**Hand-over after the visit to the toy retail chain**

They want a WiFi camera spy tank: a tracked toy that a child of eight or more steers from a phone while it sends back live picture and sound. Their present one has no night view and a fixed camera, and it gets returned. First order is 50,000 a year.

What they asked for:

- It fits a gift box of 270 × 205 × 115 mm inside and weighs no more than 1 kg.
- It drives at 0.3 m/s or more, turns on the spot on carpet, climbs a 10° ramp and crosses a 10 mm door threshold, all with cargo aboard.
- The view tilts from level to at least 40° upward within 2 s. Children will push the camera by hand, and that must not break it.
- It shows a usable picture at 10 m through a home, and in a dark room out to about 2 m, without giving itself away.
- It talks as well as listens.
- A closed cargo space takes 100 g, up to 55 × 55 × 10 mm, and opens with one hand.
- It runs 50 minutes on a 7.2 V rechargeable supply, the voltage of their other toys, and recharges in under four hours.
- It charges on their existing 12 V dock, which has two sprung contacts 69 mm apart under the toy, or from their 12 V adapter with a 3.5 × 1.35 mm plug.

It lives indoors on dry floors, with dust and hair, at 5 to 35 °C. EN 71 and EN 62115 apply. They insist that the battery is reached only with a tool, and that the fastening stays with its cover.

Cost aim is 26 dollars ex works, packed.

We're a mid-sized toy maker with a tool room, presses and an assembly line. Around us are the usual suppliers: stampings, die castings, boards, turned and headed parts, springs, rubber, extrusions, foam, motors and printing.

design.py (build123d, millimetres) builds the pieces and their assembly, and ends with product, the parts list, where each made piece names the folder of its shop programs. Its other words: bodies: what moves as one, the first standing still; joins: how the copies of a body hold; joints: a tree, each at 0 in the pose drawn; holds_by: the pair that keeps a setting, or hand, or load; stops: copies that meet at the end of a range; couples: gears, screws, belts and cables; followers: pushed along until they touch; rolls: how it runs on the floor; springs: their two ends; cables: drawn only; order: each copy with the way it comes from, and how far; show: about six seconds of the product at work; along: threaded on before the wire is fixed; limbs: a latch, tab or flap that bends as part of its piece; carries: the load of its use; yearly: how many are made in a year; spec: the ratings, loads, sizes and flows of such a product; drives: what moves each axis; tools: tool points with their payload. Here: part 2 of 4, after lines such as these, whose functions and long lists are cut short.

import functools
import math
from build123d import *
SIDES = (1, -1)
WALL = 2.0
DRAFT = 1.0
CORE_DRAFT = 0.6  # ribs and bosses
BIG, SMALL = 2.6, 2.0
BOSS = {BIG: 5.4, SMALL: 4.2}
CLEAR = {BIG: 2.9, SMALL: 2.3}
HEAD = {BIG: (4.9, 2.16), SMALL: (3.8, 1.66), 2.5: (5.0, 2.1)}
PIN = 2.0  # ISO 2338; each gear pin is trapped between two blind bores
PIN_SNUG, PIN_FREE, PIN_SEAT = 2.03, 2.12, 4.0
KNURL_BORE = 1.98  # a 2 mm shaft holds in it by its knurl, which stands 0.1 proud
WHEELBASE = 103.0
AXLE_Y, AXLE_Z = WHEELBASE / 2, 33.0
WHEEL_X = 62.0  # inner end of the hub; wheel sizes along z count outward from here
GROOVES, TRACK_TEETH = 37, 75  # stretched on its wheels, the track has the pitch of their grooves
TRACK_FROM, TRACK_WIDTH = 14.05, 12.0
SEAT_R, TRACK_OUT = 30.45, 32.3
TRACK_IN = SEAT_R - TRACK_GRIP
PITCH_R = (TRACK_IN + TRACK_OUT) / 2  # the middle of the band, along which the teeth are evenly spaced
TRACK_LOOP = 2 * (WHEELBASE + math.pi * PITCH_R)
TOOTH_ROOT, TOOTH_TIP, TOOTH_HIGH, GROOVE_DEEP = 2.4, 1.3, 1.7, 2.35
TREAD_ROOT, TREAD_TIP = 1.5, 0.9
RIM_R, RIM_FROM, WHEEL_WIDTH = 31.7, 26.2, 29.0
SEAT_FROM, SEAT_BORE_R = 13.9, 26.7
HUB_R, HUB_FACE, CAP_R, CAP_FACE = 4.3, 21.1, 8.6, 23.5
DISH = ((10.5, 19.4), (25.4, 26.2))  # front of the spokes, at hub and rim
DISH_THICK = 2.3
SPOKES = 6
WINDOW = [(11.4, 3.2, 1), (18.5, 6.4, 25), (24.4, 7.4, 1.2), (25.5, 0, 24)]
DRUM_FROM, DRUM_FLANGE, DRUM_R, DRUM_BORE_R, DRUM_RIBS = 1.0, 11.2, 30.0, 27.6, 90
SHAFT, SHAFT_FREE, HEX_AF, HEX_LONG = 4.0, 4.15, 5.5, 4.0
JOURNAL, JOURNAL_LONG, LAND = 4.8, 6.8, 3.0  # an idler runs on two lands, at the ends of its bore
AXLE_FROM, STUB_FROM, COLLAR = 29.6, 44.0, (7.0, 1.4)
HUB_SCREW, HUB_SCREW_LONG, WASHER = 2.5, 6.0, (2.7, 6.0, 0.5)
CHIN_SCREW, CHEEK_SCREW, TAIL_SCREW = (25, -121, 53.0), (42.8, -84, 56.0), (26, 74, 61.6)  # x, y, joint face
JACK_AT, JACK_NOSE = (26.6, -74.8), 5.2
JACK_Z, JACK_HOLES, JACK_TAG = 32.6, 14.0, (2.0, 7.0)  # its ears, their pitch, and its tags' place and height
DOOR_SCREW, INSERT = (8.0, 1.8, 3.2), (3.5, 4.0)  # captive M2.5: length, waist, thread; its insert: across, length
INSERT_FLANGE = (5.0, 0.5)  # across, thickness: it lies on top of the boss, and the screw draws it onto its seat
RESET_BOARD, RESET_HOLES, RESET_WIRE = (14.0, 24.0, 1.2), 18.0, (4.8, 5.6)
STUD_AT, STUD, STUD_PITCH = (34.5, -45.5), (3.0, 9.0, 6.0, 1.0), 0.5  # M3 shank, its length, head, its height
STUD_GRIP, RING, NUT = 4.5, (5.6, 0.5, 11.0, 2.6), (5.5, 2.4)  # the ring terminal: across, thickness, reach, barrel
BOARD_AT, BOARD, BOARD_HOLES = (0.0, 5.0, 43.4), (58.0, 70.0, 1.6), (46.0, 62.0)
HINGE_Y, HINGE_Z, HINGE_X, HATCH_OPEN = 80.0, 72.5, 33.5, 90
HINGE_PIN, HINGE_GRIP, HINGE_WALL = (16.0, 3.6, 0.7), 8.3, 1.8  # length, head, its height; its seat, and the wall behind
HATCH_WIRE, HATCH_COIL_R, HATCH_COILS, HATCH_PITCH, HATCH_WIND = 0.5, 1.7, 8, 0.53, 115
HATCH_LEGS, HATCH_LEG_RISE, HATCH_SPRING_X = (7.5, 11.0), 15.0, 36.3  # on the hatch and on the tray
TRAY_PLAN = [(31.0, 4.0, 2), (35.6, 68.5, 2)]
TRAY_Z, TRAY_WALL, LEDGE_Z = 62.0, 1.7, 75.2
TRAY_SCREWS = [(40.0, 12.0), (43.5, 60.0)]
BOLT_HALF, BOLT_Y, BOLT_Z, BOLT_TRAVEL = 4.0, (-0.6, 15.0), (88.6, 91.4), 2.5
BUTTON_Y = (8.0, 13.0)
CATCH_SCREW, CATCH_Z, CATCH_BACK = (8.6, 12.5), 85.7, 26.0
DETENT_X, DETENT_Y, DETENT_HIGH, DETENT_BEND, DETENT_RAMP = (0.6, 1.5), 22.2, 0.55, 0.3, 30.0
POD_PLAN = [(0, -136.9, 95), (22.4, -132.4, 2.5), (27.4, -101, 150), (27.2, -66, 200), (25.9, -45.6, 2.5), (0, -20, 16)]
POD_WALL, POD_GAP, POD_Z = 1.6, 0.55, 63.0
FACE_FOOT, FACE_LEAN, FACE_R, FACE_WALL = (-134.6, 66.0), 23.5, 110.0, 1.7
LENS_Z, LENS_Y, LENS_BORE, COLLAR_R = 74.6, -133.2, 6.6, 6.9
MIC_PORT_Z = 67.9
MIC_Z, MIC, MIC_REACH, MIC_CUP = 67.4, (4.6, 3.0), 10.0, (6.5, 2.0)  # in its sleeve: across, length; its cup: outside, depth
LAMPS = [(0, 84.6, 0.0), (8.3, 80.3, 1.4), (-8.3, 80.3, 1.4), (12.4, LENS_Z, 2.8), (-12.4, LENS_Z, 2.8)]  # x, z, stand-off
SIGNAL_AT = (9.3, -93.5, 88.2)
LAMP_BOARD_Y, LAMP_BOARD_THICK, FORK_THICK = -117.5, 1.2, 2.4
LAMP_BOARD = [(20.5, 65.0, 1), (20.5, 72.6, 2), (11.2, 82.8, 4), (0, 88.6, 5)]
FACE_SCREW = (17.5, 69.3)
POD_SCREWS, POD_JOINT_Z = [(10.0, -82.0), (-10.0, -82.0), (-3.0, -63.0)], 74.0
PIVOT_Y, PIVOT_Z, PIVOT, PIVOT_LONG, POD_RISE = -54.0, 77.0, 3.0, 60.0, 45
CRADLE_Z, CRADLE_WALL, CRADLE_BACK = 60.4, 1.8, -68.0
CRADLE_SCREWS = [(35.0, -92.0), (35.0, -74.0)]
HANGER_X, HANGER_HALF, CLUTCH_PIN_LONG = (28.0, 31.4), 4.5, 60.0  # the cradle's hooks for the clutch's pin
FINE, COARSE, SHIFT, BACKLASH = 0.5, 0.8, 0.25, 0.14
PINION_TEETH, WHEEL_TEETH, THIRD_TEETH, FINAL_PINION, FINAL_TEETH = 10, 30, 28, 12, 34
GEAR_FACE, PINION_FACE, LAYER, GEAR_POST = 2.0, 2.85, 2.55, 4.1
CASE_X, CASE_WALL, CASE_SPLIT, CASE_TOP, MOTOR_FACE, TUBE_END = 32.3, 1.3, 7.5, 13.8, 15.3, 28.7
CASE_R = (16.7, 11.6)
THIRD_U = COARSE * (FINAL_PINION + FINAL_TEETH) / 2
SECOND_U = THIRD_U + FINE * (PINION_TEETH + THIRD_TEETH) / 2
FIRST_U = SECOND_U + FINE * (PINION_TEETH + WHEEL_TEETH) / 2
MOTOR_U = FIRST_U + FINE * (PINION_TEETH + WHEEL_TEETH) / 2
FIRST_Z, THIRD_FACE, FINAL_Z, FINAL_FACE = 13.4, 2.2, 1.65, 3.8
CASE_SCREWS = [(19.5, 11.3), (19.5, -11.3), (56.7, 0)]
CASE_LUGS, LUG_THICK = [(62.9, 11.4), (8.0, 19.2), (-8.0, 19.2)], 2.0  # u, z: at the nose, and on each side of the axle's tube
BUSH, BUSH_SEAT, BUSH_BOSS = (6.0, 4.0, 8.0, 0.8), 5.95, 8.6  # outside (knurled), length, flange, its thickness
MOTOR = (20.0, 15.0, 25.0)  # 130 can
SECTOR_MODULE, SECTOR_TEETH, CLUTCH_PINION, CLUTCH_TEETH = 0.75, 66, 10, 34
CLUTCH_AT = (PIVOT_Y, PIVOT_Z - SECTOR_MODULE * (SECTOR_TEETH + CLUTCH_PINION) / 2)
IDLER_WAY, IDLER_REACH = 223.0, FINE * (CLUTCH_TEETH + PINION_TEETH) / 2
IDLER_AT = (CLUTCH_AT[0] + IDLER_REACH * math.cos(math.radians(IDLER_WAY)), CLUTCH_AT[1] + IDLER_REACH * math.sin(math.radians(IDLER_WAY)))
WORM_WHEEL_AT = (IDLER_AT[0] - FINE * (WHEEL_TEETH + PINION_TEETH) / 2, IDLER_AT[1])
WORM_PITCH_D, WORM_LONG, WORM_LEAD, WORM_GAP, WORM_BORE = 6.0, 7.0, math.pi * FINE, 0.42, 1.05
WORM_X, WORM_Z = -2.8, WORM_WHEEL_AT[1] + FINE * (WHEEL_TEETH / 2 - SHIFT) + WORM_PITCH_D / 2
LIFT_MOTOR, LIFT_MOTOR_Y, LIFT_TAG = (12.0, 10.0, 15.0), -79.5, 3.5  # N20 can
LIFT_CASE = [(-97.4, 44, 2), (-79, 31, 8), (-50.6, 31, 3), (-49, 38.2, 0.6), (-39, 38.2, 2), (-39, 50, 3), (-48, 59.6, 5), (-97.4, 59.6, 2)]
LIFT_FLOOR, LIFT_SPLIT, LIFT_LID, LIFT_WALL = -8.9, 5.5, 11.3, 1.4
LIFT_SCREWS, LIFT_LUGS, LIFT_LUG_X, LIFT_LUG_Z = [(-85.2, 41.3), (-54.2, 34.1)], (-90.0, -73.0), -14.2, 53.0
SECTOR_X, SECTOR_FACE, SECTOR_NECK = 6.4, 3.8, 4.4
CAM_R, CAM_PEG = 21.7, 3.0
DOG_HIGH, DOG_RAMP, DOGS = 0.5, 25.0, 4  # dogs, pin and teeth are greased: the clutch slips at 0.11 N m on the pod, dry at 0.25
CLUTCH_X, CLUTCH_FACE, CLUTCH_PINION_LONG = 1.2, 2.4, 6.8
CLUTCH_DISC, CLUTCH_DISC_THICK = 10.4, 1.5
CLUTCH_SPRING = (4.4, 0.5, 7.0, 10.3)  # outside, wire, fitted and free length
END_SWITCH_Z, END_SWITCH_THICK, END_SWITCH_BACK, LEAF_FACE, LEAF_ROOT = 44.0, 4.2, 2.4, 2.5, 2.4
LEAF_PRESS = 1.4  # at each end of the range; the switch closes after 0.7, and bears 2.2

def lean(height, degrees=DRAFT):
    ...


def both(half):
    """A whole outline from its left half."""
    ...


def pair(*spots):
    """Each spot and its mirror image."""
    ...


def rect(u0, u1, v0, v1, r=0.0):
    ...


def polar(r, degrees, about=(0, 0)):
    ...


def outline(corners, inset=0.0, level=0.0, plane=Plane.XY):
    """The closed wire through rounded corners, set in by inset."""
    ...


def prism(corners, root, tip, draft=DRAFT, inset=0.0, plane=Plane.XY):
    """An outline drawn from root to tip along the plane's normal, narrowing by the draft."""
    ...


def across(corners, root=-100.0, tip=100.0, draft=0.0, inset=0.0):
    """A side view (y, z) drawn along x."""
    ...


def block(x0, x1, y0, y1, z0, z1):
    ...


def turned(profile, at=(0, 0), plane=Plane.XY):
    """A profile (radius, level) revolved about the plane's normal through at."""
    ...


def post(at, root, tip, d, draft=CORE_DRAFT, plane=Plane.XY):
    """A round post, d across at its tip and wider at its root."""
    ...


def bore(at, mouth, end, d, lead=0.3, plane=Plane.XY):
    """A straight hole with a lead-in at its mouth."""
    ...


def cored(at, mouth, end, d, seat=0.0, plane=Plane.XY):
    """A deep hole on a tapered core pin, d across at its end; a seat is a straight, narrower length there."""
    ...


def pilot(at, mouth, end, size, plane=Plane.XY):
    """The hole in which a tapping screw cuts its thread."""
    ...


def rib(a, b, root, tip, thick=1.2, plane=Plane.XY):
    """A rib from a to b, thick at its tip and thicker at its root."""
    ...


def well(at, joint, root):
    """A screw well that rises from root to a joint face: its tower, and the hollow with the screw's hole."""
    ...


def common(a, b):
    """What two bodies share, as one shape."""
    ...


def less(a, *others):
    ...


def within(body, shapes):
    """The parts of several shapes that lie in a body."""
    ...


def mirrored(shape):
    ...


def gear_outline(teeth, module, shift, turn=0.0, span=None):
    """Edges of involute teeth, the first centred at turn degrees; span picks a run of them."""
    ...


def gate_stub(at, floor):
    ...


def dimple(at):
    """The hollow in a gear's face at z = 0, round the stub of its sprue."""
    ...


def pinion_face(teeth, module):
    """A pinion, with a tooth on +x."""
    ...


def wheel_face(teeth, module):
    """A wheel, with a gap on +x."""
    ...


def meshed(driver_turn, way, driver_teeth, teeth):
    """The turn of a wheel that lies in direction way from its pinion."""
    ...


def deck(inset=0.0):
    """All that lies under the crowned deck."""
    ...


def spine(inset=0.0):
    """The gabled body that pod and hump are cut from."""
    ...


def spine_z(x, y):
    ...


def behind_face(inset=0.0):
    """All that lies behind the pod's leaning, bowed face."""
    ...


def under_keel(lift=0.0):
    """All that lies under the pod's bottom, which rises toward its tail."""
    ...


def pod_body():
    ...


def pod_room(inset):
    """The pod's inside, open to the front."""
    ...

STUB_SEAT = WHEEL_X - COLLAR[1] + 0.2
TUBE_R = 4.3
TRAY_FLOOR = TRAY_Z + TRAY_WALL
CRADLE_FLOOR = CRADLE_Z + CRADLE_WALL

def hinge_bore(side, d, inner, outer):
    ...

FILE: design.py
def make_hatch_bolt():
    (front, back), (low, high) = BOLT_Y, BOLT_Z
    side = [(front, high), (front, high - 0.6), (front + 1.8, low), (back, low), (back, high)]
    (inner, outer), run = DETENT_X, DETENT_HIGH / lean(1, DETENT_RAMP)
    prong = [(inner, back - 1), (outer, back - 1), (outer, DETENT_Y - run), (outer + DETENT_HIGH, DETENT_Y), (outer, DETENT_Y + run),
             (inner, DETENT_Y + run)]
    with BuildPart() as bolt:
        add(across(side, -BOLT_HALF, BOLT_HALF))
        add([prism([(s * x, y) for x, y in prong], high, low, 0) for s in SIDES])
        add(prism(rect(-BOLT_HALF + 0.1, BOLT_HALF - 0.1, *BUTTON_Y, 0.8), high, spine_z(0, BUTTON_Y[0]) - 0.1))
        add(prism(rect(-BOLT_HALF + 1.3, BOLT_HALF - 1.3, BUTTON_Y[0] + 1.2, BUTTON_Y[1] - 1.2, 0.4), low, high + 4.2), mode=Mode.SUBTRACT)
        add(prism(rect(-BOLT_HALF + 1, BOLT_HALF - 1, BUTTON_Y[0] + 1, BUTTON_Y[0] + 2.2, 0.3), 99, spine_z(0, BUTTON_Y[0]) - 0.7, 0),
            mode=Mode.SUBTRACT)
    return bolt.part


def make_bolt_cover():
    """A channel under the hatch, in which the bolt slides; a ridge on each wall of its tail holds the bolt at both ends."""
    half, low, high = BOLT_HALF + 0.2, BOLT_Z[0] - 0.1, BOLT_Z[1] + 0.4
    plan = [(half + 1.3, 3.2, 0.5), (half + 1.3, BOLT_Y[1] + 4), (3.5, BOLT_Y[1] + 6), (3.5, CATCH_BACK + 1.3, 0.5)]
    tip, shoulder = DETENT_X[1] + DETENT_HIGH, BOLT_Y[1] + BOLT_TRAVEL + 0.3
    flank = [(tip + rise, 0.03 - rise / lean(1, DETENT_RAMP)) for rise in (0.15, -DETENT_BEND)]
    ridge = [(x, DETENT_Y + y) for x, y in flank] + [(x, DETENT_Y + BOLT_TRAVEL - y) for x, y in flank[::-1]]
    channel = [(half, 1), (half, shoulder), (ridge[0][0], shoulder), *ridge, (ridge[0][0], CATCH_BACK)]
    with BuildPart() as cover:
        add(prism(both(plan), CATCH_Z, high, CORE_DRAFT))
        add(prism(rect(-CATCH_SCREW[0] - 2.8, CATCH_SCREW[0] + 2.8, CATCH_SCREW[1] - 2.8, CATCH_SCREW[1] + 2.8, 2.6), CATCH_Z,
                  CATCH_Z + 1.2, 0))
        add([prism(both(channel), low, high + 1, -CORE_DRAFT), *(bore(at, CATCH_Z - 1, high, CLEAR[SMALL], 0) for at in pair(CATCH_SCREW))],
            mode=Mode.SUBTRACT)
    return cover.part


def make_hinge_pin():
    long, head, high = HINGE_PIN
    with BuildPart() as pin:
        add(turned([(0, -long), (PIN / 2 - 0.2, -long), (PIN / 2, 0.2 - long), (PIN / 2, 0), (head / 2, 0), (head / 2, high, 0.3),
                    (0, high)]))
    return pin.part


def hatch_spring_legs():
    """Root and tip of the leg on the hatch and of the leg on the tray; z runs along the pin and y up."""
    root = Vector(*polar(HATCH_COIL_R, 90 - HATCH_LEG_RISE), 0)
    end = Vector(0, -HATCH_COIL_R, HATCH_PITCH * (HATCH_COILS + (180 - HATCH_LEG_RISE) / 360))
    return (root, root + Vector(*polar(HATCH_LEGS[0], 180 - HATCH_LEG_RISE), 0)), (end, end - Vector(HATCH_LEGS[1], 0, 0))


def make_hatch_spring():
    r, spring_legs = HATCH_WIRE / 2, hatch_spring_legs()
    with BuildPart() as spring:
        add(turned(rect(HATCH_COIL_R - r - 0.02, HATCH_COIL_R + r + 0.02, -r - 0.02, spring_legs[1][0].Z + r + 0.02, r)))
        add([Solid.make_cylinder(r, (tip - root).length, Plane(root, z_dir=tip - root)) for root, tip in spring_legs])
    return spring.part


def coil(outside, wire, long):
    with BuildPart() as spring:
        with BuildSketch():
            Circle(outside / 2)
            Circle(outside / 2 - wire, mode=Mode.SUBTRACT)
        extrude(amount=long)
    return spring.part


def ledge_hollow(grow=0.0):
    """The room under the tray's ledge, less the sleeves that hold the hinge pins."""
    room = prism(rect(-HINGE_X + 3, HINGE_X - 3, TRAY_PLAN[1][1] + 2, HINGE_Y + 0.6, 1), TRAY_Z - 1, LEDGE_Z - TRAY_WALL + grow, DRAFT,
                 -grow)
    sleeves = [prism(rect(s * (HINGE_X - HINGE_GRIP - 1.5), s * (HINGE_X + 4), HINGE_Y - 4, HINGE_Y + 5), LEDGE_Z + 1,
                     HINGE_Z - PIN / 2 - HINGE_WALL + grow, DRAFT, grow) for s in SIDES]
    return less(room, *sleeves)


def ledge_ends():
    return prism(rect(-HINGE_X - 0.1, HINGE_X + 0.1, 60, 100), TRAY_Z, 80, CORE_DRAFT)


def hinge_seat(side):
    return hinge_bore(side, KNURL_BORE, HINGE_X - HINGE_GRIP, HINGE_X)


def make_tray():
    back = HINGE_Y + PIN / 2 + HINGE_WALL  # the face under it leans in, and the open hatch's tail stops on it
    ledge = [(TRAY_PLAN[1][1], TRAY_Z), (back - 0.95, TRAY_Z), (back, HINGE_Z), (back - 0.05, LEDGE_Z, 2.5), (TRAY_PLAN[1][1], LEDGE_Z)]
    with BuildPart() as tray:
        add(prism(both(TRAY_PLAN), TRAY_Z, 88, CORE_DRAFT, -TRAY_WALL - 0.3))
        add(deck(WALL + 0.03), mode=Mode.INTERSECT)
        add(common(across(ledge), ledge_ends()))
        # A rib for the leg of the hatch's spring
        y = TRAY_PLAN[1][1] + 1
        add(rib((HINGE_X + 1.5, y), (HINGE_X + 9, y), TRAY_Z, HINGE_Z - HATCH_COIL_R - HATCH_WIRE / 2, 1.5))
        # Ears for the deck's bosses
        add([prism(rect(x - math.copysign(8.5, x), x + math.copysign(3.4, x), y - 3.4, y + 3.4, 3), TRAY_Z, TRAY_FLOOR, 0)
             for x, y in pair(*TRAY_SCREWS)])
        add([prism(both(TRAY_PLAN), TRAY_FLOOR, 90, -CORE_DRAFT, 0.1), ledge_hollow()], mode=Mode.SUBTRACT)
        add([post((x, y), LEDGE_Z - 1, z, BOSS[BIG]) for x, y, z in pair(TAIL_SCREW)])
        add([rib((x, y - 4.2), (x, y - 1.5), LEDGE_Z - 1, TRAY_Z + 0.3, 3.2) for x, y, _ in pair(TAIL_SCREW)])
        holes = [pilot((x, y), z, LEDGE_Z - 1.3, BIG) for x, y, z in pair(TAIL_SCREW)]
        holes += [bore(at, TRAY_Z - 1, TRAY_FLOOR + 1, CLEAR[BIG], 0) for at in pair(*TRAY_SCREWS)]
        add(holes + [hinge_seat(s) for s in SIDES], mode=Mode.SUBTRACT)
    return tray.part


# ---------------------------------------------------------------- camera pod

FORK_Y = LAMP_BOARD_Y + LAMP_BOARD_THICK
CAMERA_Y = FORK_Y + FORK_THICK
MIC_SEAT_Y = LAMP_BOARD_Y - MIC_REACH - MIC[1]
POD_LUG_X, POD_HUB = (20.6, 23.6), (5.6, 26.9)  # the hub: diameter and end
# Two notches open to the base's tail let the driver reach the face screws, and the leads are laid into the wider one
POD_NOTCHES = [rect(14.8, 20.2, -46.5, -20, 1), rect(-20.2, -9.0, -54, -20, 1.5)]
COMB_Y, COMB_TOP = POD_SCREWS[0][1], 73.4
COMB_SLOTS = [(-2.2, 69.0, 1.0, 7.5), (1.8, 71.5, 1.6, 1.6)]  # x, z, thickness and height of the ribbon and the camera's lead
CRUSH_RIB, CRUSH = 1.0, 0.05  # across, and by how much each rib in the socket pinches the sector


def pivot_notch(grow=0.0):
    r, slope = POD_HUB[0] / 2 + 0.3, lean(1, FACE_LEAN)
    front = lambda z: PIVOT_Y - r * math.hypot(1, slope) + (z - PIVOT_Z) * slope
    top, foot = PIVOT_Z + r, POD_Z - 1
    return across([(front(foot), foot), (PIVOT_Y + r + 0.5, foot), (PIVOT_Y + r, top, r - 0.2), (front(top), top, r - 0.2)], inset=-grow)


def make_pod_top():
    with BuildPart() as top:
        add(common(pod_body(), behind_face(FACE_WALL)))
        add([pod_room(POD_WALL), under_keel(), pivot_notch()], mode=Mode.SUBTRACT)
        # Bosses, and the sockets of the signal lamps
        sockets = [post((x, y), 100, z, 5.2) for x, y, z in pair(SIGNAL_AT)]
        add(within(spine(POD_WALL / 2), sockets + [post(at, 100, POD_JOINT_Z, BOSS[BIG]) for at in POD_SCREWS]))
        holes = [pilot(at, POD_JOINT_Z, spine_z(*at) - 1.4 - abs(at[0]) / 22, BIG) for at in POD_SCREWS]
        add(holes + [bore((x, y), z, 100, 3.06, 0.2) for x, y, z in pair(SIGNAL_AT)], mode=Mode.SUBTRACT)
    return top.part


def pod_wells():
    return [well(at, POD_JOINT_Z, POD_Z + 0.5) for at in POD_SCREWS]


def lug_bore(side):
    return bore((PIVOT_Y, PIVOT_Z), side * POD_HUB[1], side * (POD_LUG_X[0] - 0.5), PIVOT + 0.06, 0.3, Plane.YZ)


def cradle_bore(side):
    return bore((PIVOT_Y, PIVOT_Z), side * (PIVOT_LONG / 2 + 0.3), side * 26, PIVOT + 0.1, 0.3, Plane.YZ)


def hanger_slot(side, reach=6.0):
    """The blind slot of a hook, open toward the nose, for one end of the clutch's pin."""
    (y, z), r, mouth = CLUTCH_AT, PIN / 2 + 0.03, HANGER_HALF - 0.9
    half = [(y + r + 0.1, r, r - 0.1), (y - mouth, r), (y - mouth - 0.9, r + 0.4), (y - reach, r + 0.4)]
    return across([(u, z + v, *round_) for u, v, *round_ in half] + [(u, z - v, *round_) for u, v, *round_ in half[::-1]],
                  side * (HANGER_X[0] - 1), side * (CLUTCH_PIN_LONG / 2 + 0.2))


def make_pod_base():
    towers, hollows = zip(*pod_wells())
    lug = [(PIVOT_Y - 6, POD_Z + 1), (PIVOT_Y + 5.5, POD_Z + 1), (PIVOT_Y + 3.4, PIVOT_Z + 3.4, 3), (PIVOT_Y - 3.4, PIVOT_Z + 3.4, 3)]
    slot = rect(SECTOR_X - 0.1, SECTOR_X + SECTOR_FACE + 0.1, PIVOT_Y - SECTOR_NECK - 0.05, PIVOT_Y + SECTOR_NECK + 0.05)
    x, z = FACE_SCREW
    fork = [(x - 1.2, z + 2.4), (x - 1.15, z - 1.15, 1.1), (x + 1.15, z - 1.15, 1.1), (x + 1.2, z + 2.4)]
    with BuildPart() as base:
        add(less(common(prism(both(POD_PLAN), POD_Z - 1, 85, 0.7, POD_WALL + 0.15), under_keel(POD_WALL)), under_keel()))
        add(behind_face(FACE_WALL + 0.15), mode=Mode.INTERSECT)
        add(list(towers))
        # Pivot lugs, the socket that keys the sector, and the forks that carry the face
        left = [common(across(lug), prism(rect(*POD_LUG_X, -70, -40), POD_Z, 85, CORE_DRAFT)),
                prism(rect(x - 3.4, x + 3.4, FORK_Y, CAMERA_Y), POD_Z + 1, z + 2, CORE_DRAFT, -0.04)]
        left.append(post((PIVOT_Y, PIVOT_Z), POD_LUG_X[1] - 1, POD_HUB[1], POD_HUB[0], DRAFT, Plane.YZ))
        add(left + [mirrored(shape) for shape in left] + [prism(slot, POD_Z + 1, POD_Z + 4, CORE_DRAFT, -1.3)])
        # Ribs that carry the nose's load back to lugs and sector
        spars = pair((POD_LUG_X[1] - 1.2, -104, 6.0)) + [(SECTOR_X + SECTOR_FACE / 2, COMB_Y + 2, 3.8)]
        add([rib((u, PIVOT_Y - 4.7), (u, end), POD_Z + 1, POD_Z + high, 1.4) for u, end, high in spars])
        # A comb grips both leads, so that their flexing stays clear of the joints on the boards
        add(rib(*POD_SCREWS[:2], POD_Z + 1, COMB_TOP))
        cuts = [prism([(s * u, v, *r) for u, v, *r in fork], -FORK_Y + 1, -CAMERA_Y - 1, 0, plane=Plane.XZ) for s in SIDES]
        cuts += [prism(rect(u - d / 2, u + d / 2, COMB_Y - 2, COMB_Y + 2), v - high / 2, 80, -CORE_DRAFT) for u, v, d, high in COMB_SLOTS]
        cuts += [prism(slot, POD_Z - 1, POD_Z + 5, 0), *(prism(notch, POD_Z - 1, 85, 0) for notch in POD_NOTCHES)]
        cuts += [prism(rect(-MIC_CUP[0] / 2, MIC_CUP[0] / 2, -140, MIC_SEAT_Y + MIC_CUP[1] + 0.4), MIC_Z - MIC_CUP[0] / 2 - 0.2, 70, 0)]
        add([*hollows, *cuts, *(lug_bore(s) for s in SIDES)], mode=Mode.SUBTRACT)
        # Crush ribs keep the sector in its socket until the pivot pin is in
        middle, out = SECTOR_X + SECTOR_FACE / 2, CRUSH_RIB / 2 - CRUSH
        spots = [(middle + s * (SECTOR_FACE / 2 + out), PIVOT_Y + k * (SECTOR_NECK - 1)) for s in SIDES for k in SIDES]
        spots += [(middle, PIVOT_Y + s * (SECTOR_NECK + out)) for s in SIDES]
        crush = [(0, POD_Z + 0.1), (0.2, POD_Z + 0.1), (CRUSH_RIB / 2, POD_Z + 0.9), (CRUSH_RIB / 2, POD_Z + 3.8), (0, POD_Z + 3.8)]
        add([turned(crush, at) for at in spots])
    return base.part


def collar_outline():
    return [(-COLLAR_R, 67), (COLLAR_R, 67), (COLLAR_R, LENS_Z + COLLAR_R, COLLAR_R - 0.05),
            (-COLLAR_R, LENS_Z + COLLAR_R, COLLAR_R - 0.05)]


def lens_room(grow=0.0):
    return post((0, LENS_Z), 120, -LENS_Y - 1.5 + grow, 8.6 + 2 * grow, 2, Plane.XZ)


def make_pod_face():
    """Sizes on Plane.XZ count forward, along -y."""
    with BuildPart() as collar:
        add(prism(collar_outline(), 124, -LENS_Y, 1.5, -0.2, Plane.XZ))
        fillet([e for e in collar.faces().sort_by(Axis.Y)[0].edges() if e.center().Z > 68], 1.2)
    with BuildPart() as face:
        add(less(common(pod_body(), behind_face()), under_keel()))
        add(collar.part)
        add([behind_face(FACE_WALL), lens_room()], mode=Mode.SUBTRACT)
        # Bosses for the lamp board and camera, and the cup that seals the microphone's sleeve to its port
        cup = post((0, MIC_Z), 135, -MIC_SEAT_Y - MIC_CUP[1], MIC_CUP[0], plane=Plane.XZ)
        add(within(behind_face(FACE_WALL / 2), [cup, *(post(at, 134, -LAMP_BOARD_Y, BOSS[SMALL], plane=Plane.XZ) for at in pair(FACE_SCREW))]))
        holes = [bore((x, z), 136, 120, 5.1, 0, Plane.XZ) for x, z, _ in LAMPS]
        holes += [bore((0, LENS_Z), -LENS_Y, 125, LENS_BORE, 0.3, Plane.XZ)]
        holes += [bore((0, MIC_PORT_Z), 137, 128, 1.8, 0, Plane.XZ)]
        holes += [bore((0, MIC_Z), -MIC_SEAT_Y - MIC_CUP[1], -MIC_SEAT_Y, MIC[0] - 0.06, 0.2, Plane.XZ)]
        add(holes + [pilot(at, -LAMP_BOARD_Y, 130.2, SMALL, Plane.XZ) for at in pair(FACE_SCREW)], mode=Mode.SUBTRACT)
    return face.part


def make_pod_cradle():
    """The recess that the pod lies in. Its side walls carry both the pivot and the clutch's pin, and so hold the sector in mesh."""
    clear = POD_GAP + 0.25
    hung = [((x, y), z) for x, y, z in pair(CHIN_SCREW)] + [((LIFT_LUG_X, y), LIFT_LUG_Z) for y in LIFT_LUGS]
    with BuildPart() as cradle:
        add(prism(both(POD_PLAN), CRADLE_Z, 88, CORE_DRAFT, -clear - CRADLE_WALL - 0.3))
        add([prism(rect(s * 27, s * 30.4, PIVOT_Y - 5, PIVOT_Y + 4.8, 0.6), CRADLE_Z, 88, CORE_DRAFT) for s in SIDES])
        add(deck(WALL + 0.2), mode=Mode.INTERSECT)
        ears = [rect(s * 26, s * (x + 3.6), y - 3.6, y + 3.6, 3) for x, y in CRADLE_SCREWS for s in SIDES]
        ears += [rect(s * 20, s * (CHIN_SCREW[0] + 3.6), CHIN_SCREW[1] - 3.6, CHIN_SCREW[1] + 3.6, 3) for s in SIDES]
        add([prism(ear, CRADLE_Z, CRADLE_FLOOR, 0) for ear in ears] + [post(at, CRADLE_Z + 0.5, foot, BOSS[BIG]) for at, foot in hung])
        add([prism(rect(s * HANGER_X[0], s * HANGER_X[1], PIVOT_Y - HANGER_HALF, PIVOT_Y + HANGER_HALF, 0.6), CRADLE_Z, CLUTCH_AT[1] - 4.5,
                   CORE_DRAFT) for s in SIDES])
        room = prism(both(POD_PLAN), CRADLE_FLOOR, 90, -CORE_DRAFT, -clear + 0.1)
        add([room, common(prism(both(POD_PLAN), 55, CRADLE_FLOOR + 0.5, 0, -clear + 0.15), block(-40, 40, CRADLE_BACK, 0, 50, 70))],
            mode=Mode.SUBTRACT)
        ends = [prism(rect(-40, 40, PIVOT_Y + 5, 0), 55, 92, -DRAFT), prism(rect(-40, 40, -150, -128.5), 55, 92, -DRAFT)]
        slot = block(SECTOR_X - 0.8, SECTOR_X + SECTOR_FACE + 0.8, -77, -60, 55, 65)
        holes = [pilot(at, foot, CRADLE_Z + 0.6, BIG) for at, foot in hung]
        holes += [bore(at, CRADLE_Z - 1, CRADLE_FLOOR + 1, CLEAR[BIG], 0) for at in pair(*CRADLE_SCREWS)]
        add([*ends, slot, *holes, *(hole(s) for hole in (cradle_bore, hanger_slot) for s in SIDES)], mode=Mode.SUBTRACT)
    return cradle.part


# ---------------------------------------------------------------- elevator

SPRING_X = CLUTCH_X + CLUTCH_FACE + CLUTCH_PINION_LONG
CUP_END = SPRING_X + CLUTCH_SPRING[2]
LID_FACE = LIFT_LID + LIFT_WALL
CAM_AT = [polar(CAM_R, -90 + s * POD_RISE / 2, (PIVOT_Y, PIVOT_Z)) for s in SIDES]  # pod down, pod up
END_SWITCH_AT = [(y + s * (CAM_PEG / 2 - LEAF_PRESS + LEAF_FACE), END_SWITCH_Z) for s, (y, _) in zip(SIDES, CAM_AT)]
LEAF_TURN = math.degrees(math.asin((LEAF_PRESS + 0.04) / (CAM_AT[0][1] - END_SWITCH_Z - LEAF_ROOT)))
WORM_WHEEL_X = WORM_X - GEAR_FACE / 2
SECTOR_GATE, CLUTCH_GATE = (8.0, -17.5), (0, 5.2)


def make_sector():
    """Its origin is the pivot, and it hangs toward -y."""
    pitch, spare = 360 / SECTOR_TEETH, 1
    teeth = gear_outline(SECTOR_TEETH, SECTOR_MODULE, -SHIFT, -90 + pitch / 2, range(-spare - 1, round(POD_RISE / pitch) + spare + 1))
    start, end = teeth[0] @ 0, teeth[-1] @ 1
    keel = PIVOT_Z - POD_Z + 0.2
    corners = [end, (SECTOR_NECK + 6, -keel + 1.2), (SECTOR_NECK + 4, -keel), (SECTOR_NECK, -keel), (SECTOR_NECK, 0)]
    with BuildPart() as sector:
        with BuildSketch():
            with BuildLine():
                add(teeth)
                Polyline(*corners)
                ThreePointArc((SECTOR_NECK, 0), (0, SECTOR_NECK), (-SECTOR_NECK, 0))
                Polyline((-SECTOR_NECK, 0), (-SECTOR_NECK, start.Y + 3), start)
            make_face()
        extrude(amount=SECTOR_FACE, dir=(0, 0, 1))
        add([prism([(-2.4, -5, 1), (2.4, -5, 1), (2.4, -16.4, 1), (6, -16.8, 0.6), (4.6, -19.4, 0.6), (3.4, -21.8, 1), (-2.4, -22, 1)],
                   SECTOR_FACE + 1, 1.8)], mode=Mode.SUBTRACT)
        add(post(polar(CAM_R, -90 + POD_RISE / 2), SECTOR_FACE - 0.5, LID_FACE + END_SWITCH_THICK - SECTOR_X, CAM_PEG))
        add([bore((0, 0), face, SECTOR_FACE / 2, PIVOT + 0.06) for face in (0, SECTOR_FACE)] + [dimple(SECTOR_GATE)], mode=Mode.SUBTRACT)
    return sector.part


def dogs(level, grow=0.0):
    """Ramped radial ridges of the slip clutch."""
    foot = 0.2 + grow + (DOG_HIGH + 0.3) / math.tan(math.radians(DOG_RAMP))
    ridge = [(-foot, level - 0.3), (foot, level - 0.3), (0.2 + grow, level + DOG_HIGH + grow), (-0.2 - grow, level + DOG_HIGH + grow)]
    return [across(ridge, 2.0 - 4 * grow, 3.9 + 8 * grow).rotate(Axis.Z, 360 * k / DOGS) for k in range(DOGS)]


def make_clutch_wheel():
    with BuildPart() as gear:
        extrude(wheel_face(CLUTCH_TEETH, FINE), CLUTCH_FACE, dir=(0, 0, 1))
        add(dogs(CLUTCH_FACE))
        add([bore((0, 0), 0, CLUTCH_FACE + 1, PIN_FREE, 0.2), dimple(CLUTCH_GATE)], mode=Mode.SUBTRACT)
    return gear.part


def clutch_turn():
    """The clutch wheel's turn at rest; its pinion then has a tooth upward."""
    return meshed(meshed(90, 0, PINION_TEETH, WHEEL_TEETH), IDLER_WAY - 180, PINION_TEETH, CLUTCH_TEETH)


def make_clutch_pinion():
    with BuildPart() as gear:
        extrude(pinion_face(CLUTCH_PINION, SECTOR_MODULE).rotate(Axis.Z, 90 - clutch_turn()), CLUTCH_PINION_LONG, dir=(0, 0, 1))
        add(post((0, 0), 0, CLUTCH_DISC_THICK, CLUTCH_DISC))
        add([*dogs(0, 0.04), bore((0, 0), CLUTCH_PINION_LONG, -1, PIN_FREE, 0.2)], mode=Mode.SUBTRACT)
    return gear.part


def make_clutch_spring():
    return coil(*CLUTCH_SPRING[:3])


WORM_D, WORM_ROOT_D = WORM_PITCH_D + 2 * FINE * 0.9, WORM_PITCH_D - 2 * FINE * 1.2


def make_worm():
    """One start, right-handed, with a crest on +x at its middle."""
    flank, reach = math.tan(math.radians(20)), (WORM_D - WORM_ROOT_D) / 2 + 0.15
    z0 = WORM_LONG / 2 - 3.5 * WORM_LEAD
    gap = [(WORM_ROOT_D / 2 + r, z0 + s * (WORM_GAP / 2 + r * flank)) for r, s in ((0, -1), (reach, -1), (reach, 1), (0, 1))]
    path = Wire([Edge.make_helix(WORM_LEAD, WORM_LEAD, WORM_PITCH_D / 2, (0, 0, z0))])
    turn = Solid.sweep(Face(outline(gap, plane=Plane.XZ)), path, is_frenet=True)
    with BuildPart() as worm:
        Cylinder(WORM_D / 2, WORM_LONG, rotation=(0, 0, 100), align=(Align.CENTER, Align.CENTER, Align.MIN))
        for k in range(7):
            add(turn.translate((0, 0, k * WORM_LEAD)), mode=Mode.SUBTRACT)
        add(bore((0, 0), -1, WORM_LONG + 1, WORM_BORE, 0), mode=Mode.SUBTRACT)
    return worm.part


def lift_lug_bores():
    return [bore((LIFT_LUG_X, y), LIFT_LUG_Z - LUG_THICK - 0.5, LIFT_LUG_Z + 0.5, CLEAR[BIG], 0) for y in LIFT_LUGS]


def lift_lead_slits(grow=0.0):
    """Two slits, open to the rim and the front, into which the motor's cores are laid."""
    rear = LIFT_MOTOR_Y - LIFT_MOTOR[2]
    return [across(rect(rear - 5, rear + 0.5, z - 0.7, z + 0.7), LIFT_FLOOR - LIFT_WALL - 0.1, LIFT_SPLIT + 0.1, -CORE_DRAFT, -grow)
            for z in (WORM_Z - LIFT_TAG, WORM_Z + LIFT_TAG)]


def make_elevator_case():
    yz, back = Plane.YZ, LIFT_FLOOR - LIFT_WALL
    half, front, rear = LIFT_MOTOR[1] / 2 + 0.15, LIFT_MOTOR_Y + 0.15, LIFT_MOTOR_Y - LIFT_MOTOR[2]
    seats = [(WORM_WHEEL_AT, WORM_WHEEL_X - 0.15, 4.6), (IDLER_AT, WORM_WHEEL_X + LAYER - 0.15, 3.8), (CLUTCH_AT, CLUTCH_X, 5.4)]
    with BuildPart() as case:
        add(across(LIFT_CASE, LIFT_SPLIT, back, CORE_DRAFT))
        add(across(LIFT_CASE, LIFT_SPLIT, LIFT_FLOOR, CORE_DRAFT, LIFT_WALL), mode=Mode.SUBTRACT)
        add([post(at, LIFT_FLOOR - 0.5, top, d, plane=yz) for at, top, d in seats]
            + [post(at, LIFT_FLOOR - 0.5, LIFT_SPLIT, BOSS[SMALL], plane=yz) for at in LIFT_SCREWS])
        # The motor's pocket
        walls = [((rear - 1.8, WORM_Z - half - 0.6), (front - 1.5, WORM_Z - half - 0.6)),
                 ((front + 0.6, WORM_Z - 3.4), (front + 0.6, 58.6))]
        walls += [((y, WORM_Z + half), (y, 58.6)) for y in (rear + 3, front - 4)]
        add([rib(a, b, LIFT_FLOOR - 0.5, WORM_X + 5, 1.0, yz) for a, b in walls])
        add([across(rect(y - 3.4, y + 3.4, LIFT_LUG_Z - LUG_THICK, LIFT_LUG_Z), back + 0.5, LIFT_LUG_X - 3.4, CORE_DRAFT, -0.04)
             for y in LIFT_LUGS])
        nose = [(WORM_X - 2.05, WORM_Z - 2.05, 1.9), (WORM_X + 7, WORM_Z - 2.3), (WORM_X + 7, WORM_Z + 2.3),
                (WORM_X - 2.05, WORM_Z + 2.05, 1.9)]
        cuts = [prism(nose, -front + 0.5, -front - 2, 0, plane=Plane.XZ)]
        cuts += lift_lead_slits() + [cored(at, top, back - 0.02 if at == CLUTCH_AT else LIFT_FLOOR - 0.3, PIN_SNUG, PIN_SEAT, yz)
                                     for at, top, _ in seats]
        cuts += [hole for at in LIFT_SCREWS for hole in (pilot(at, LIFT_SPLIT, -0.5, SMALL, yz), cored(at, back, -2, 2.0, plane=yz))]
        add(cuts + lift_lug_bores(), mode=Mode.SUBTRACT)
    return case.part


def sector_way():
    return post((PIVOT_Y, PIVOT_Z), LIFT_SPLIT - 1, LIFT_LID, SECTOR_MODULE * SECTOR_TEETH + 2.4, plane=Plane.YZ)


def spring_cup():
    return post(CLUTCH_AT, LIFT_LID - 0.5, CUP_END, CLUTCH_SPRING[0] + 0.4, plane=Plane.YZ)

def make_elevator_lid():
    yz = Plane.YZ
    ends = [(WORM_WHEEL_AT, WORM_WHEEL_X + GEAR_FACE + PINION_FACE + 0.15),
            (IDLER_AT, WORM_WHEEL_X + LAYER + GEAR_FACE + PINION_FACE + 0.15)]
    room = CAM_PEG / 2 + 1.2
    window = [(CAM_AT[1][0] - room, 62), (CAM_AT[1][0] - room, 55), (PIVOT_Y - 5, 52.9), (PIVOT_Y + 5, 52.9), (CAM_AT[0][0] + room, 55),
              (CAM_AT[0][0] + room, 62)]
    with BuildPart() as lid:
        add(across(LIFT_CASE, LIFT_SPLIT, LID_FACE, CORE_DRAFT))
        add(across(LIFT_CASE, LIFT_SPLIT, LIFT_LID, CORE_DRAFT, LIFT_WALL), mode=Mode.SUBTRACT)
        # The sector swings through the rim, and its peg reaches the end switches through the window
        add([sector_way(), across(window, LID_FACE + 1, LIFT_SPLIT - 1, CORE_DRAFT)], mode=Mode.SUBTRACT)
        add([post(at, LIFT_LID + 0.5, tip, 4.2, plane=yz) for at, tip in ends]
            + [post(at, LIFT_LID + 0.5, LIFT_SPLIT, BOSS[SMALL], plane=yz) for at in LIFT_SCREWS + END_SWITCH_AT])
        add(post(CLUTCH_AT, LIFT_LID + 0.5, CUP_END + 2.4, 7.2, plane=yz))
        # A ridge behind each end switch keeps it from turning on its screw
        backs = [(y + s * (END_SWITCH_BACK + 0.65), z) for s, (y, z) in zip(SIDES, END_SWITCH_AT)]
        add([rib((y, z - 2.6), (y, z + 2.6), LID_FACE - 0.5, LID_FACE + 1.5, 1.1, yz) for y, z in backs])
        add(rib(END_SWITCH_AT[0], (LIFT_CASE[4][0] - 0.8, END_SWITCH_Z), LIFT_LID + 0.5, LIFT_SPLIT + 0.3, 2.8, yz))
        add([rib((y, WORM_Z - 3), (y, WORM_Z + 3), LIFT_LID + 0.5, WORM_X + LIFT_MOTOR[0] / 2 + 0.1, 1.1, yz)
             for y in (LIFT_MOTOR_Y - 3, LIFT_MOTOR_Y - 11)])
        cuts = [cored(at, tip, LIFT_LID + 0.3, PIN_SNUG, plane=yz) for at, tip in ends]
        cuts += [spring_cup(), bore(CLUTCH_AT, CUP_END, CUP_END + 3, PIN + 0.05, 0.2, yz)]
        cuts += [cored(at, LIFT_SPLIT, LID_FACE + 0.1, CLEAR[SMALL], plane=yz) for at in LIFT_SCREWS]
        add(cuts + [pilot(at, LID_FACE, LIFT_SPLIT + 0.7, SMALL, yz) for at in END_SWITCH_AT], mode=Mode.SUBTRACT)
    return lid.part


# ---------------------------------------------------------------- track drives

SECOND_Z, THIRD_Z = FIRST_Z - LAYER, FIRST_Z - 2 * LAYER  # outer faces of the compound gears
THIRD_LONG = THIRD_Z - FINAL_Z + 0.05
PIN_Z, PIN_LONG, FINAL_SEAT = -1.0, 16.0, 5.0
INNER_BUSH_Z = CASE_WALL + BUSH[3]
FINAL_RECESS = INNER_BUSH_Z + 0.15 - FINAL_Z
MOTOR_PINION_Z, MOTOR_PINION_LONG = FIRST_Z - 0.1, 4.0
GEAR_GATE, FINAL_GATE = (0, 4.0), (0, 7.5)


def make_compound_gear():
    with BuildPart() as gear:
        extrude(wheel_face(WHEEL_TEETH, FINE), GEAR_FACE, dir=(0, 0, 1))
        extrude(pinion_face(PINION_TEETH, FINE), GEAR_FACE + PINION_FACE, dir=(0, 0, 1))
        add([bore((0, 0), 0, 6, PIN_FREE, 0.2), dimple(GEAR_GATE)], mode=Mode.SUBTRACT)
    return gear.part


def make_third_gear():
    with BuildPart() as gear:
        extrude(wheel_face(THIRD_TEETH, FINE), THIRD_FACE, dir=(0, 0, 1))
        extrude(pinion_face(FINAL_PINION, COARSE), THIRD_LONG, dir=(0, 0, 1))
        add([bore((0, 0), 0, THIRD_LONG + 1, PIN_FREE, 0.2), dimple(GEAR_GATE)], mode=Mode.SUBTRACT)
    return gear.part


def make_final_gear():
    recess, hub_end = FINAL_RECESS, CASE_TOP - 0.15 - FINAL_Z
    with BuildPart() as gear:
        extrude(wheel_face(FINAL_TEETH, COARSE), FINAL_FACE, dir=(0, 0, 1))
        add([post((0, 0), -1, recess, 21, 5), post((0, 0), FINAL_FACE + 1, recess + 2, 21, 5)], mode=Mode.SUBTRACT)
        add([post((0, 0), recess + 1, hub_end, 7.6), gate_stub(FINAL_GATE, recess)])
        add(cored((0, 0), hub_end, recess - 0.1, SHAFT - 0.1, FINAL_SEAT), mode=Mode.SUBTRACT)
    return gear.part


def make_motor_pinion():
    with BuildPart() as gear:
        extrude(pinion_face(PINION_TEETH, FINE), MOTOR_PINION_LONG, dir=(0, 0, 1))
        add(bore((0, 0), 0, MOTOR_PINION_LONG + 1, KNURL_BORE, 0.2), mode=Mode.SUBTRACT)
    return gear.part


def make_bush():
    outside, long, flange, thick = BUSH
    with BuildPart() as bush:
        add(turned([(SHAFT_FREE / 2 + 0.25, 0), (flange / 2, 0), (flange / 2, thick), (outside / 2, thick),
                    (outside / 2, thick + long - 0.3),
                    (outside / 2 - 0.25, thick + long), (SHAFT_FREE / 2, thick + long), (SHAFT_FREE / 2, 0.25)]))
    return bush.part


def case_wall(root, tip, inset=0.0):
    """The case's pear-shaped outline, drawn from the split toward a face."""
    def wire(level):
        big, small = (r - inset - lean(level - root, CORE_DRAFT) for r in CASE_R)
        slant = math.degrees(math.acos((big - small) / MOTOR_U))
        a, b = polar(big, slant), polar(small, slant, (MOTOR_U, 0))
        p, q, r, s = ((u, k * v, level) for (u, v), k in ((a, 1), (a, -1), (b, -1), (b, 1)))
        return Wire([Edge.make_three_point_arc(p, (-big, 0, level), q), Edge.make_line(q, r),
                     Edge.make_three_point_arc(r, (MOTOR_U + small, 0, level), s), Edge.make_line(s, p)])
    return Solid.make_loft([wire(root), wire(tip)], ruled=True)


def can(root, tip, wide, high, at=(0, 0)):
    """A motor's section: round, with two flats."""
    return common(turned(rect(0, wide / 2, root, tip), at),
                  block(at[0] - wide, at[0] + wide, at[1] - high / 2, at[1] + high / 2, root, tip))


def make_inner_case():
    long = GEAR_FACE + PINION_FACE + 0.15
    seats = [(FIRST_U, FIRST_Z - long), (SECOND_U, SECOND_Z - long), (THIRD_U, THIRD_Z - THIRD_LONG - 0.15)]
    with BuildPart() as case:
        add(case_wall(CASE_SPLIT, 0))
        add(case_wall(CASE_SPLIT, CASE_WALL, CASE_WALL), mode=Mode.SUBTRACT)
        add([post((u, 0), 0.5, tip, GEAR_POST) for u, tip in seats] + [post((u, 0), 0.5, PIN_Z - 1, 4.4) for u, _ in seats])
        add([post(at, 0.5, CASE_SPLIT, 4.6) for at in CASE_SCREWS] + [post((0, 0), 0.5, CASE_WALL - BUSH[1], BUSH_BOSS)])
        holes = [cored((u, 0), tip, PIN_Z, PIN_SNUG, min(PIN_SEAT, tip - PIN_Z - 0.6)) for u, tip in seats]
        holes += [cored(at, CASE_SPLIT, -0.1, CLEAR[SMALL]) for at in CASE_SCREWS]
        add(holes + [bore((0, 0), CASE_WALL, -BUSH[1], BUSH_SEAT)], mode=Mode.SUBTRACT)
    return case.part


def case_lug_bores():
    return [bore(at, -LUG_THICK, LUG_THICK, CLEAR[BIG], 0, Plane.XZ) for at in CASE_LUGS]


SOCKET_END = MOTOR_FACE + 6.5


def make_outer_case():
    (nose_u, _), (side_u, side_z), _ = CASE_LUGS
    half = LUG_THICK / 2
    with BuildPart() as case:
        add(case_wall(CASE_SPLIT, MOTOR_FACE))
        add(case_wall(CASE_SPLIT, CASE_TOP, CASE_WALL), mode=Mode.SUBTRACT)
        add([post(at, CASE_TOP + 0.5, CASE_SPLIT, BOSS[SMALL] + 0.2) for at in CASE_SCREWS]
            + [post((0, 0), MOTOR_FACE - 0.5, TUBE_END, 2 * TUBE_R - 0.2)])
        # Stand-offs for the second and third gears
        add([post((SECOND_U, 0), CASE_TOP + 0.5, SECOND_Z + 0.15, 3.9),
             *(post((THIRD_U - 1.5, s * 3.4), CASE_TOP + 0.5, THIRD_Z + 0.15, 1.8) for s in SIDES)])
        # Caps over the gears' pins
        add([post((u, 0), MOTOR_FACE - 0.5, MOTOR_FACE + 1, 4.2) for u in (FIRST_U, SECOND_U, THIRD_U)])
        # The motor's socket (the blister's wall keeps the can in it), and the lugs that hold the case down
        socket = common(post((MOTOR_U, 0), MOTOR_FACE - 0.5, SOCKET_END, MOTOR[0] + 2.5, 1.5),
                        prism(rect(FIRST_U + 2.2, 70, -MOTOR[1] / 2 - 1.4, MOTOR[1] / 2 + 1.4), MOTOR_FACE - 0.5, SOCKET_END, CORE_DRAFT))
        add([socket, prism(rect(MOTOR_U + CASE_R[1] - 0.8, nose_u + 3.3, -half, half), CASE_SPLIT, MOTOR_FACE, CORE_DRAFT, -0.04),
             prism(rect(-side_u - 3.3, side_u + 3.3, -half, half), MOTOR_FACE - 0.5, side_z + 3.2, CORE_DRAFT, -0.04)])
        flats = prism(rect(0, 80, -MOTOR[1] / 2 - 0.08, MOTOR[1] / 2 + 0.08), MOTOR_FACE - 1, SOCKET_END + 1, -CORE_DRAFT)
        holes = [common(cored((MOTOR_U, 0), SOCKET_END, MOTOR_FACE, MOTOR[0] - 0.08, 2.0), flats),
                 bore((MOTOR_U, 0), MOTOR_FACE, CASE_TOP - 1, 6.7, 0)]
        holes += [bore((u, 0), top, MOTOR_FACE, PIN + 0.05, 0.2)
                  for u, top in ((FIRST_U, CASE_TOP), (SECOND_U, SECOND_Z + 0.15), (THIRD_U, CASE_TOP))]
        holes += [pilot(at, CASE_SPLIT, CASE_TOP + 0.3, SMALL) for at in CASE_SCREWS]
        holes += [cored((0, 0), TUBE_END, TUBE_END - BUSH[1] - 0.2, BUSH_SEAT, 2.2),
                  post((0, 0), TUBE_END - 1, CASE_TOP - 1, SHAFT + 0.5, DRAFT)]
        add(holes + case_lug_bores(), mode=Mode.SUBTRACT)
    return case.part


# ---------------------------------------------------------------- wheels and tracks

AXLE_END = HUB_FACE + 0.2  # the washer seats on the steel, and the wheel floats under it
TAP_DEEP, DRILL_DEEP, TAP_DRILL = 6.5, 8.0, 2.05


def shaft_end():
    """The tapped hole for the hub screw."""
    end, tip = AXLE_END, AXLE_END - DRILL_DEEP
    return turned([(0, end + 1), (HUB_SCREW / 2, end + 1), (HUB_SCREW / 2, end - TAP_DEEP), (TAP_DRILL / 2, end - TAP_DEEP),
                   (TAP_DRILL / 2, tip + 0.6), (0, tip)])


def make_drive_axle():
    r, start = SHAFT / 2, AXLE_FROM - WHEEL_X
    with BuildPart() as axle:
        add(turned([(0, start), (r - 0.4, start), (r, start + 0.4), (r, AXLE_END - 0.2), (r - 0.2, AXLE_END), (0, AXLE_END)]))
        with BuildSketch():
            RegularPolygon(HEX_AF / 2, 6, major_radius=False)
        extrude(amount=HEX_LONG)
        add(shaft_end(), mode=Mode.SUBTRACT)
    return axle.part


def make_stub_axle():
    r, start, seat = SHAFT / 2, STUB_FROM - WHEEL_X, STUB_SEAT - WHEEL_X
    with BuildPart() as axle:
        add(turned([(0, start), (r - 0.4, start), (r, start + 0.4), (r, seat), (COLLAR[0] / 2, seat), (COLLAR[0] / 2, 0), (JOURNAL / 2, 0),
                    (JOURNAL / 2, JOURNAL_LONG - 0.3), (r, JOURNAL_LONG), (r, AXLE_END - 0.2), (r - 0.2, AXLE_END), (0, AXLE_END)]))
        add(shaft_end(), mode=Mode.SUBTRACT)
    return axle.part


def dish_z(r):
    (r0, z0), (r1, z1) = DISH
    return z0 + (z1 - z0) * (r - r0) / (r1 - r0)


def round_z(shape, count, start=0.0):
    return [shape.rotate(Axis.Z, start + 360 * k / count) for k in range(count)]


def make_wheel():
    (r0, z0), (r1, z1) = DISH
    back = CAP_FACE - 2.2
    inner, outer, step, knee = (JOURNAL + SHAFT_FREE - SHAFT) / 2, SHAFT_FREE / 2, JOURNAL_LONG + 0.4, HUB_FACE - LAND
    section = [(inner, 0.2), (inner, step), (outer + 0.07 + lean(knee - step, CORE_DRAFT), step + 0.2), (outer + 0.07, knee - 0.2),
               (outer, knee), (outer, HUB_FACE), (3.3, HUB_FACE), (3.4, CAP_FACE), (CAP_R - 0.2, CAP_FACE, 0.9), (CAP_R, z0), (r0, z0),
               (r1, z1),
               (r1 + 0.5, WHEEL_WIDTH - 1), (r1 + 1.9, WHEEL_WIDTH - 1), (r1 + 2.4, WHEEL_WIDTH), (RIM_R - 0.15, WHEEL_WIDTH, 1.3),
               (RIM_R, RIM_FROM), (SEAT_R + 0.07, RIM_FROM),
               (SEAT_R - 0.07, SEAT_FROM), (SEAT_BORE_R + 0.25, SEAT_FROM), (SEAT_BORE_R, dish_z(SEAT_BORE_R) - DISH_THICK),
               (r0 + 0.5, dish_z(r0 + 0.5) - DISH_THICK),
               (CAP_R - 1.8, dish_z(r0 + 0.5) - DISH_THICK), (CAP_R - 1.95, back), (HUB_R + 1.0, back), (HUB_R + 0.25, HUB_FACE - 2.2),
               (HUB_R, 0.2)]
    window = [*WINDOW, *((u, -v, r) for u, v, r in WINDOW[-2::-1])]
    floor, gap = SEAT_R - GROOVE_DEEP, 0.2
    groove = [(floor, -TOOTH_TIP / 2 - gap), (floor + 3, -TOOTH_TIP / 2 - gap - 0.9), (floor + 3, TOOTH_TIP / 2 + gap + 0.9),
              (floor, TOOTH_TIP / 2 + gap)]
    spoke_face = Plane((18, 0, dish_z(18)), x_dir=(r1 - r0, 0, z1 - z0), z_dir=(z0 - z1, 0, r1 - r0))
    flute = Solid.extrude(Face(outline([(-3.4, -0.3), (7.2, -1.0), (7.2, 1.0), (-3.4, 0.3)], 0, -0.7, spoke_face)), Vector(0, 0, 1.2))
    with BuildPart() as wheel:
        add(turned(section))
        add(round_z(prism(window, 15, 28, 0), SPOKES, 180 / SPOKES), mode=Mode.SUBTRACT)
        add(round_z(prism(groove, RIM_FROM, SEAT_FROM - 1, -CORE_DRAFT), GROOVES), mode=Mode.SUBTRACT)
        # Six-sided plate with studs round the cap; a flute and two dimples on each spoke
        plate = prism([(*polar(12.4, 60 * k), 2) for k in range(SPOKES)], z0 - 0.6, z0 + 1.5, 3)
        add([less(plate, post((0, 0), 10, 30, 2 * CAP_R - 1.5, 0)), *round_z(post((10.5, 0), z0 + 1, z0 + 2.3, 2.0, 4), SPOKES)])
        add(round_z(flute, SPOKES) + [d for s in SIDES for d in round_z(post((22.6, s * 3.2), 27, dish_z(22.8) - 0.9, 1.6, 3), SPOKES)],
            mode=Mode.SUBTRACT)
        # The axle's hexagon
        add(prism([polar((HEX_AF + 0.12) / math.sqrt(3), 60 * k) for k in range(6)], HEX_LONG, -1, -CORE_DRAFT), mode=Mode.SUBTRACT)
    return wheel.part


def make_drum():
    root_r, spigot = DRUM_R - 0.6, SEAT_BORE_R + 0.19
    section = [(DRUM_BORE_R, DRUM_FROM), (root_r - 0.12, DRUM_FROM), (root_r, DRUM_FLANGE), (RIM_R - 0.05, DRUM_FLANGE), (RIM_R, SEAT_FROM),
               (spigot, SEAT_FROM),
               (spigot - 0.06, SEAT_FROM + 2.5), (spigot - 0.35, SEAT_FROM + 2.9), (spigot - 1.3, SEAT_FROM + 2.9),
               (spigot - 1.2, SEAT_FROM - 1.8), (DRUM_BORE_R - 0.15, SEAT_FROM - 1.8)]
    ridge = [(root_r - 0.5, -0.85), (DRUM_R + 0.1, -0.45), (DRUM_R + 0.1, 0.45), (root_r - 0.5, 0.85)]
    with BuildPart() as drum:
        add(turned(section))
        add(round_z(prism(ridge, DRUM_FLANGE, DRUM_FROM, CORE_DRAFT), DRUM_RIBS))
    return drum.part


def track_station(k):
    """The frame for tooth k, spaced along the pitch line but with its origin on the line between the axles, and x pointing outward; the first is at the end of the loop on +x."""
    run, half = (k * TRACK_LOOP / TRACK_TEETH + math.pi * PITCH_R / 2) % TRACK_LOOP, TRACK_LOOP / 2
    turn, run = (180, run - half) if run >= half else (0, run)
    if run <= math.pi * PITCH_R:
        here = Pos(AXLE_Y, 0) * Rot(0, 0, math.degrees(run / PITCH_R) - 90)
    else:
        here = Pos(AXLE_Y - run + math.pi * PITCH_R, 0) * Rot(0, 0, 90)
    return Rot(0, 0, turn) * here


def make_track():
    tooth = [(TRACK_IN - TOOTH_HIGH, -TOOTH_TIP / 2), (TRACK_IN + 0.2, -TOOTH_ROOT / 2), (TRACK_IN + 0.2, TOOTH_ROOT / 2),
             (TRACK_IN - TOOTH_HIGH, TOOTH_TIP / 2)]
    tread = [(TRACK_OUT - 0.2, -TREAD_ROOT / 2), (AXLE_Z, -TREAD_TIP / 2), (AXLE_Z, TREAD_TIP / 2), (TRACK_OUT - 0.2, TREAD_ROOT / 2)]
    with BuildPart() as track:
        with BuildSketch():
            SlotCenterToCenter(WHEELBASE, 2 * TRACK_OUT)
            SlotCenterToCenter(WHEELBASE, 2 * TRACK_IN, mode=Mode.SUBTRACT)
            with Locations([track_station(k) for k in range(TRACK_TEETH)]):
                Polygon(*tooth, align=None)
                Polygon(*tread, align=None)
        extrude(amount=TRACK_WIDTH)
    return track.part


# ---------------------------------------------------------------- boards, bare

def make_main_board():
    with BuildPart() as board:
        with BuildSketch():
            RectangleRounded(*BOARD[:2], 2)
            with GridLocations(*BOARD_HOLES, 2, 2):
                Circle(CLEAR[BIG] / 2, mode=Mode.SUBTRACT)
        extrude(amount=BOARD[2])
    return board.part


def make_reset_board():
    with BuildPart() as board:
        with BuildSketch():
            RectangleRounded(*RESET_BOARD[:2], 1.5)
            with GridLocations(0, RESET_HOLES, 1, 2):
                Circle(CLEAR[SMALL] / 2, mode=Mode.SUBTRACT)
        extrude(amount=RESET_BOARD[2])
    return board.part


LEAD_PITCH, LEAD_HOLE, LENS_BARREL = 2.54, 0.9, 7.6
WIRE_ROW_Z, RIBBON_PADS = 67.2, [-11.5 + 1.5 * k for k in range(5)]


def make_lamp_board():
    """Its origin lies on the lens's axis, and its top faces forward."""
    with BuildPart() as board:
        with BuildSketch():
            add(Face(outline([(x, z - LENS_Z, r) for x, z, r in both(LAMP_BOARD)])))
            Circle(LENS_BARREL / 2 + 0.3, mode=Mode.SUBTRACT)
            with Locations([(x, z - LENS_Z) for x, z in pair(FACE_SCREW)]):
                Circle(CLEAR[SMALL] / 2, mode=Mode.SUBTRACT)
            with Locations([(x + s * LEAD_PITCH / 2, z - LENS_Z) for x, z, _ in LAMPS + [(0, MIC_Z, 0)] for s in SIDES]):
                Circle(LEAD_HOLE / 2, mode=Mode.SUBTRACT)
        extrude(amount=LAMP_BOARD_THICK, dir=(0, 0, 1))
    return board.part


# ---------------------------------------------------------------- bought parts

def make_screw(d, long, pointed=True):
    """A cross-head pan screw, pointed if it cuts its own thread."""
    across_head, high = HEAD[d]
    tip = [(0.1 * d, -long), (d / 2, 0.8 * d - long)] if pointed else [(0.38 * d, -long), (d / 2, 0.3 - long)]
    with BuildPart() as screw:
        add(turned([(0, -long), *tip, (d / 2, 0), (across_head / 2, 0), (across_head / 2, high, 0.55 * high), (0, high)]))
        recess = prism(rect(-0.55 * d, 0.55 * d, -0.13 * d, 0.13 * d), high + 0.01, 0.45 * high, 8)
        add([recess, recess.rotate(Axis.Z, 90)], mode=Mode.SUBTRACT)
    return screw.part


def make_door_screw():
    """A captive screw: waisted between its head and its thread."""
    long, waist, thread = DOOR_SCREW
    with BuildPart() as screw:
        add(make_screw(HUB_SCREW, long, False))
        add(turned([(waist / 2, 0), (2, 0), (2, thread - long), (HUB_SCREW / 2, thread - long), (waist / 2, thread - long + 0.1)]),
            mode=Mode.SUBTRACT)
    return screw.part


def make_insert():
    """A knurled insert, with its flange on -z."""
    with BuildPart() as insert:
        add(turned(rect(HUB_SCREW / 2, INSERT[0] / 2, -INSERT[1], 0)))
        add(turned(rect(HUB_SCREW / 2, INSERT_FLANGE[0] / 2, -INSERT[1], INSERT_FLANGE[1] - INSERT[1])))
    return insert.part


def make_stud_nut():
    with BuildPart() as nut:
        with BuildSketch():
            RegularPolygon(NUT[0] / 2, 6, major_radius=False)
            Circle(STUD[0] / 2, mode=Mode.SUBTRACT)
        extrude(amount=NUT[1])
    return nut.part


def make_ring_terminal():
    """A crimp ring, with its barrel toward -y."""
    across_ring, thick, reach, barrel = RING
    with BuildPart() as ring:
        add([post((0, 0), 0, thick, across_ring, 0), block(-1, 1, 2 - reach, 0, 0, thick),
             post((0, barrel / 2 - 0.1), reach - 5, reach, barrel, 0, Plane.XZ)])
        add(bore((0, 0), -1, 1, STUD[0] + 0.2, 0), mode=Mode.SUBTRACT)
    return ring.part


def make_jack():
    """A socket for a 3.5 x 1.35 DC plug; its ears lie on z = 0 and its mouth faces down."""
    tag_x, tag_z = JACK_TAG
    with BuildPart() as jack:
        add([block(-3.2, 3.2, -3, 3, -3, tag_z - 2.5), post((0, 0), -3, -6.2, JACK_NOSE, 0),
             prism(rect(-JACK_HOLES / 2 - 2.4, JACK_HOLES / 2 + 2.4, -2.6, 2.6, 2), 0, 0.6, 0),
             *(block(x - 0.15, x + 0.15, -0.8, 0.8, 0, tag_z) for x, in pair((tag_x,)))])
        add([turned(rect(0.65, 1.9, -7, 3)), post((0, 0), -7, -5.2, 2, 0),
             *(bore((s * JACK_HOLES / 2, 0), -1, 1, CLEAR[SMALL], 0) for s in SIDES)], mode=Mode.SUBTRACT)
    return jack.part
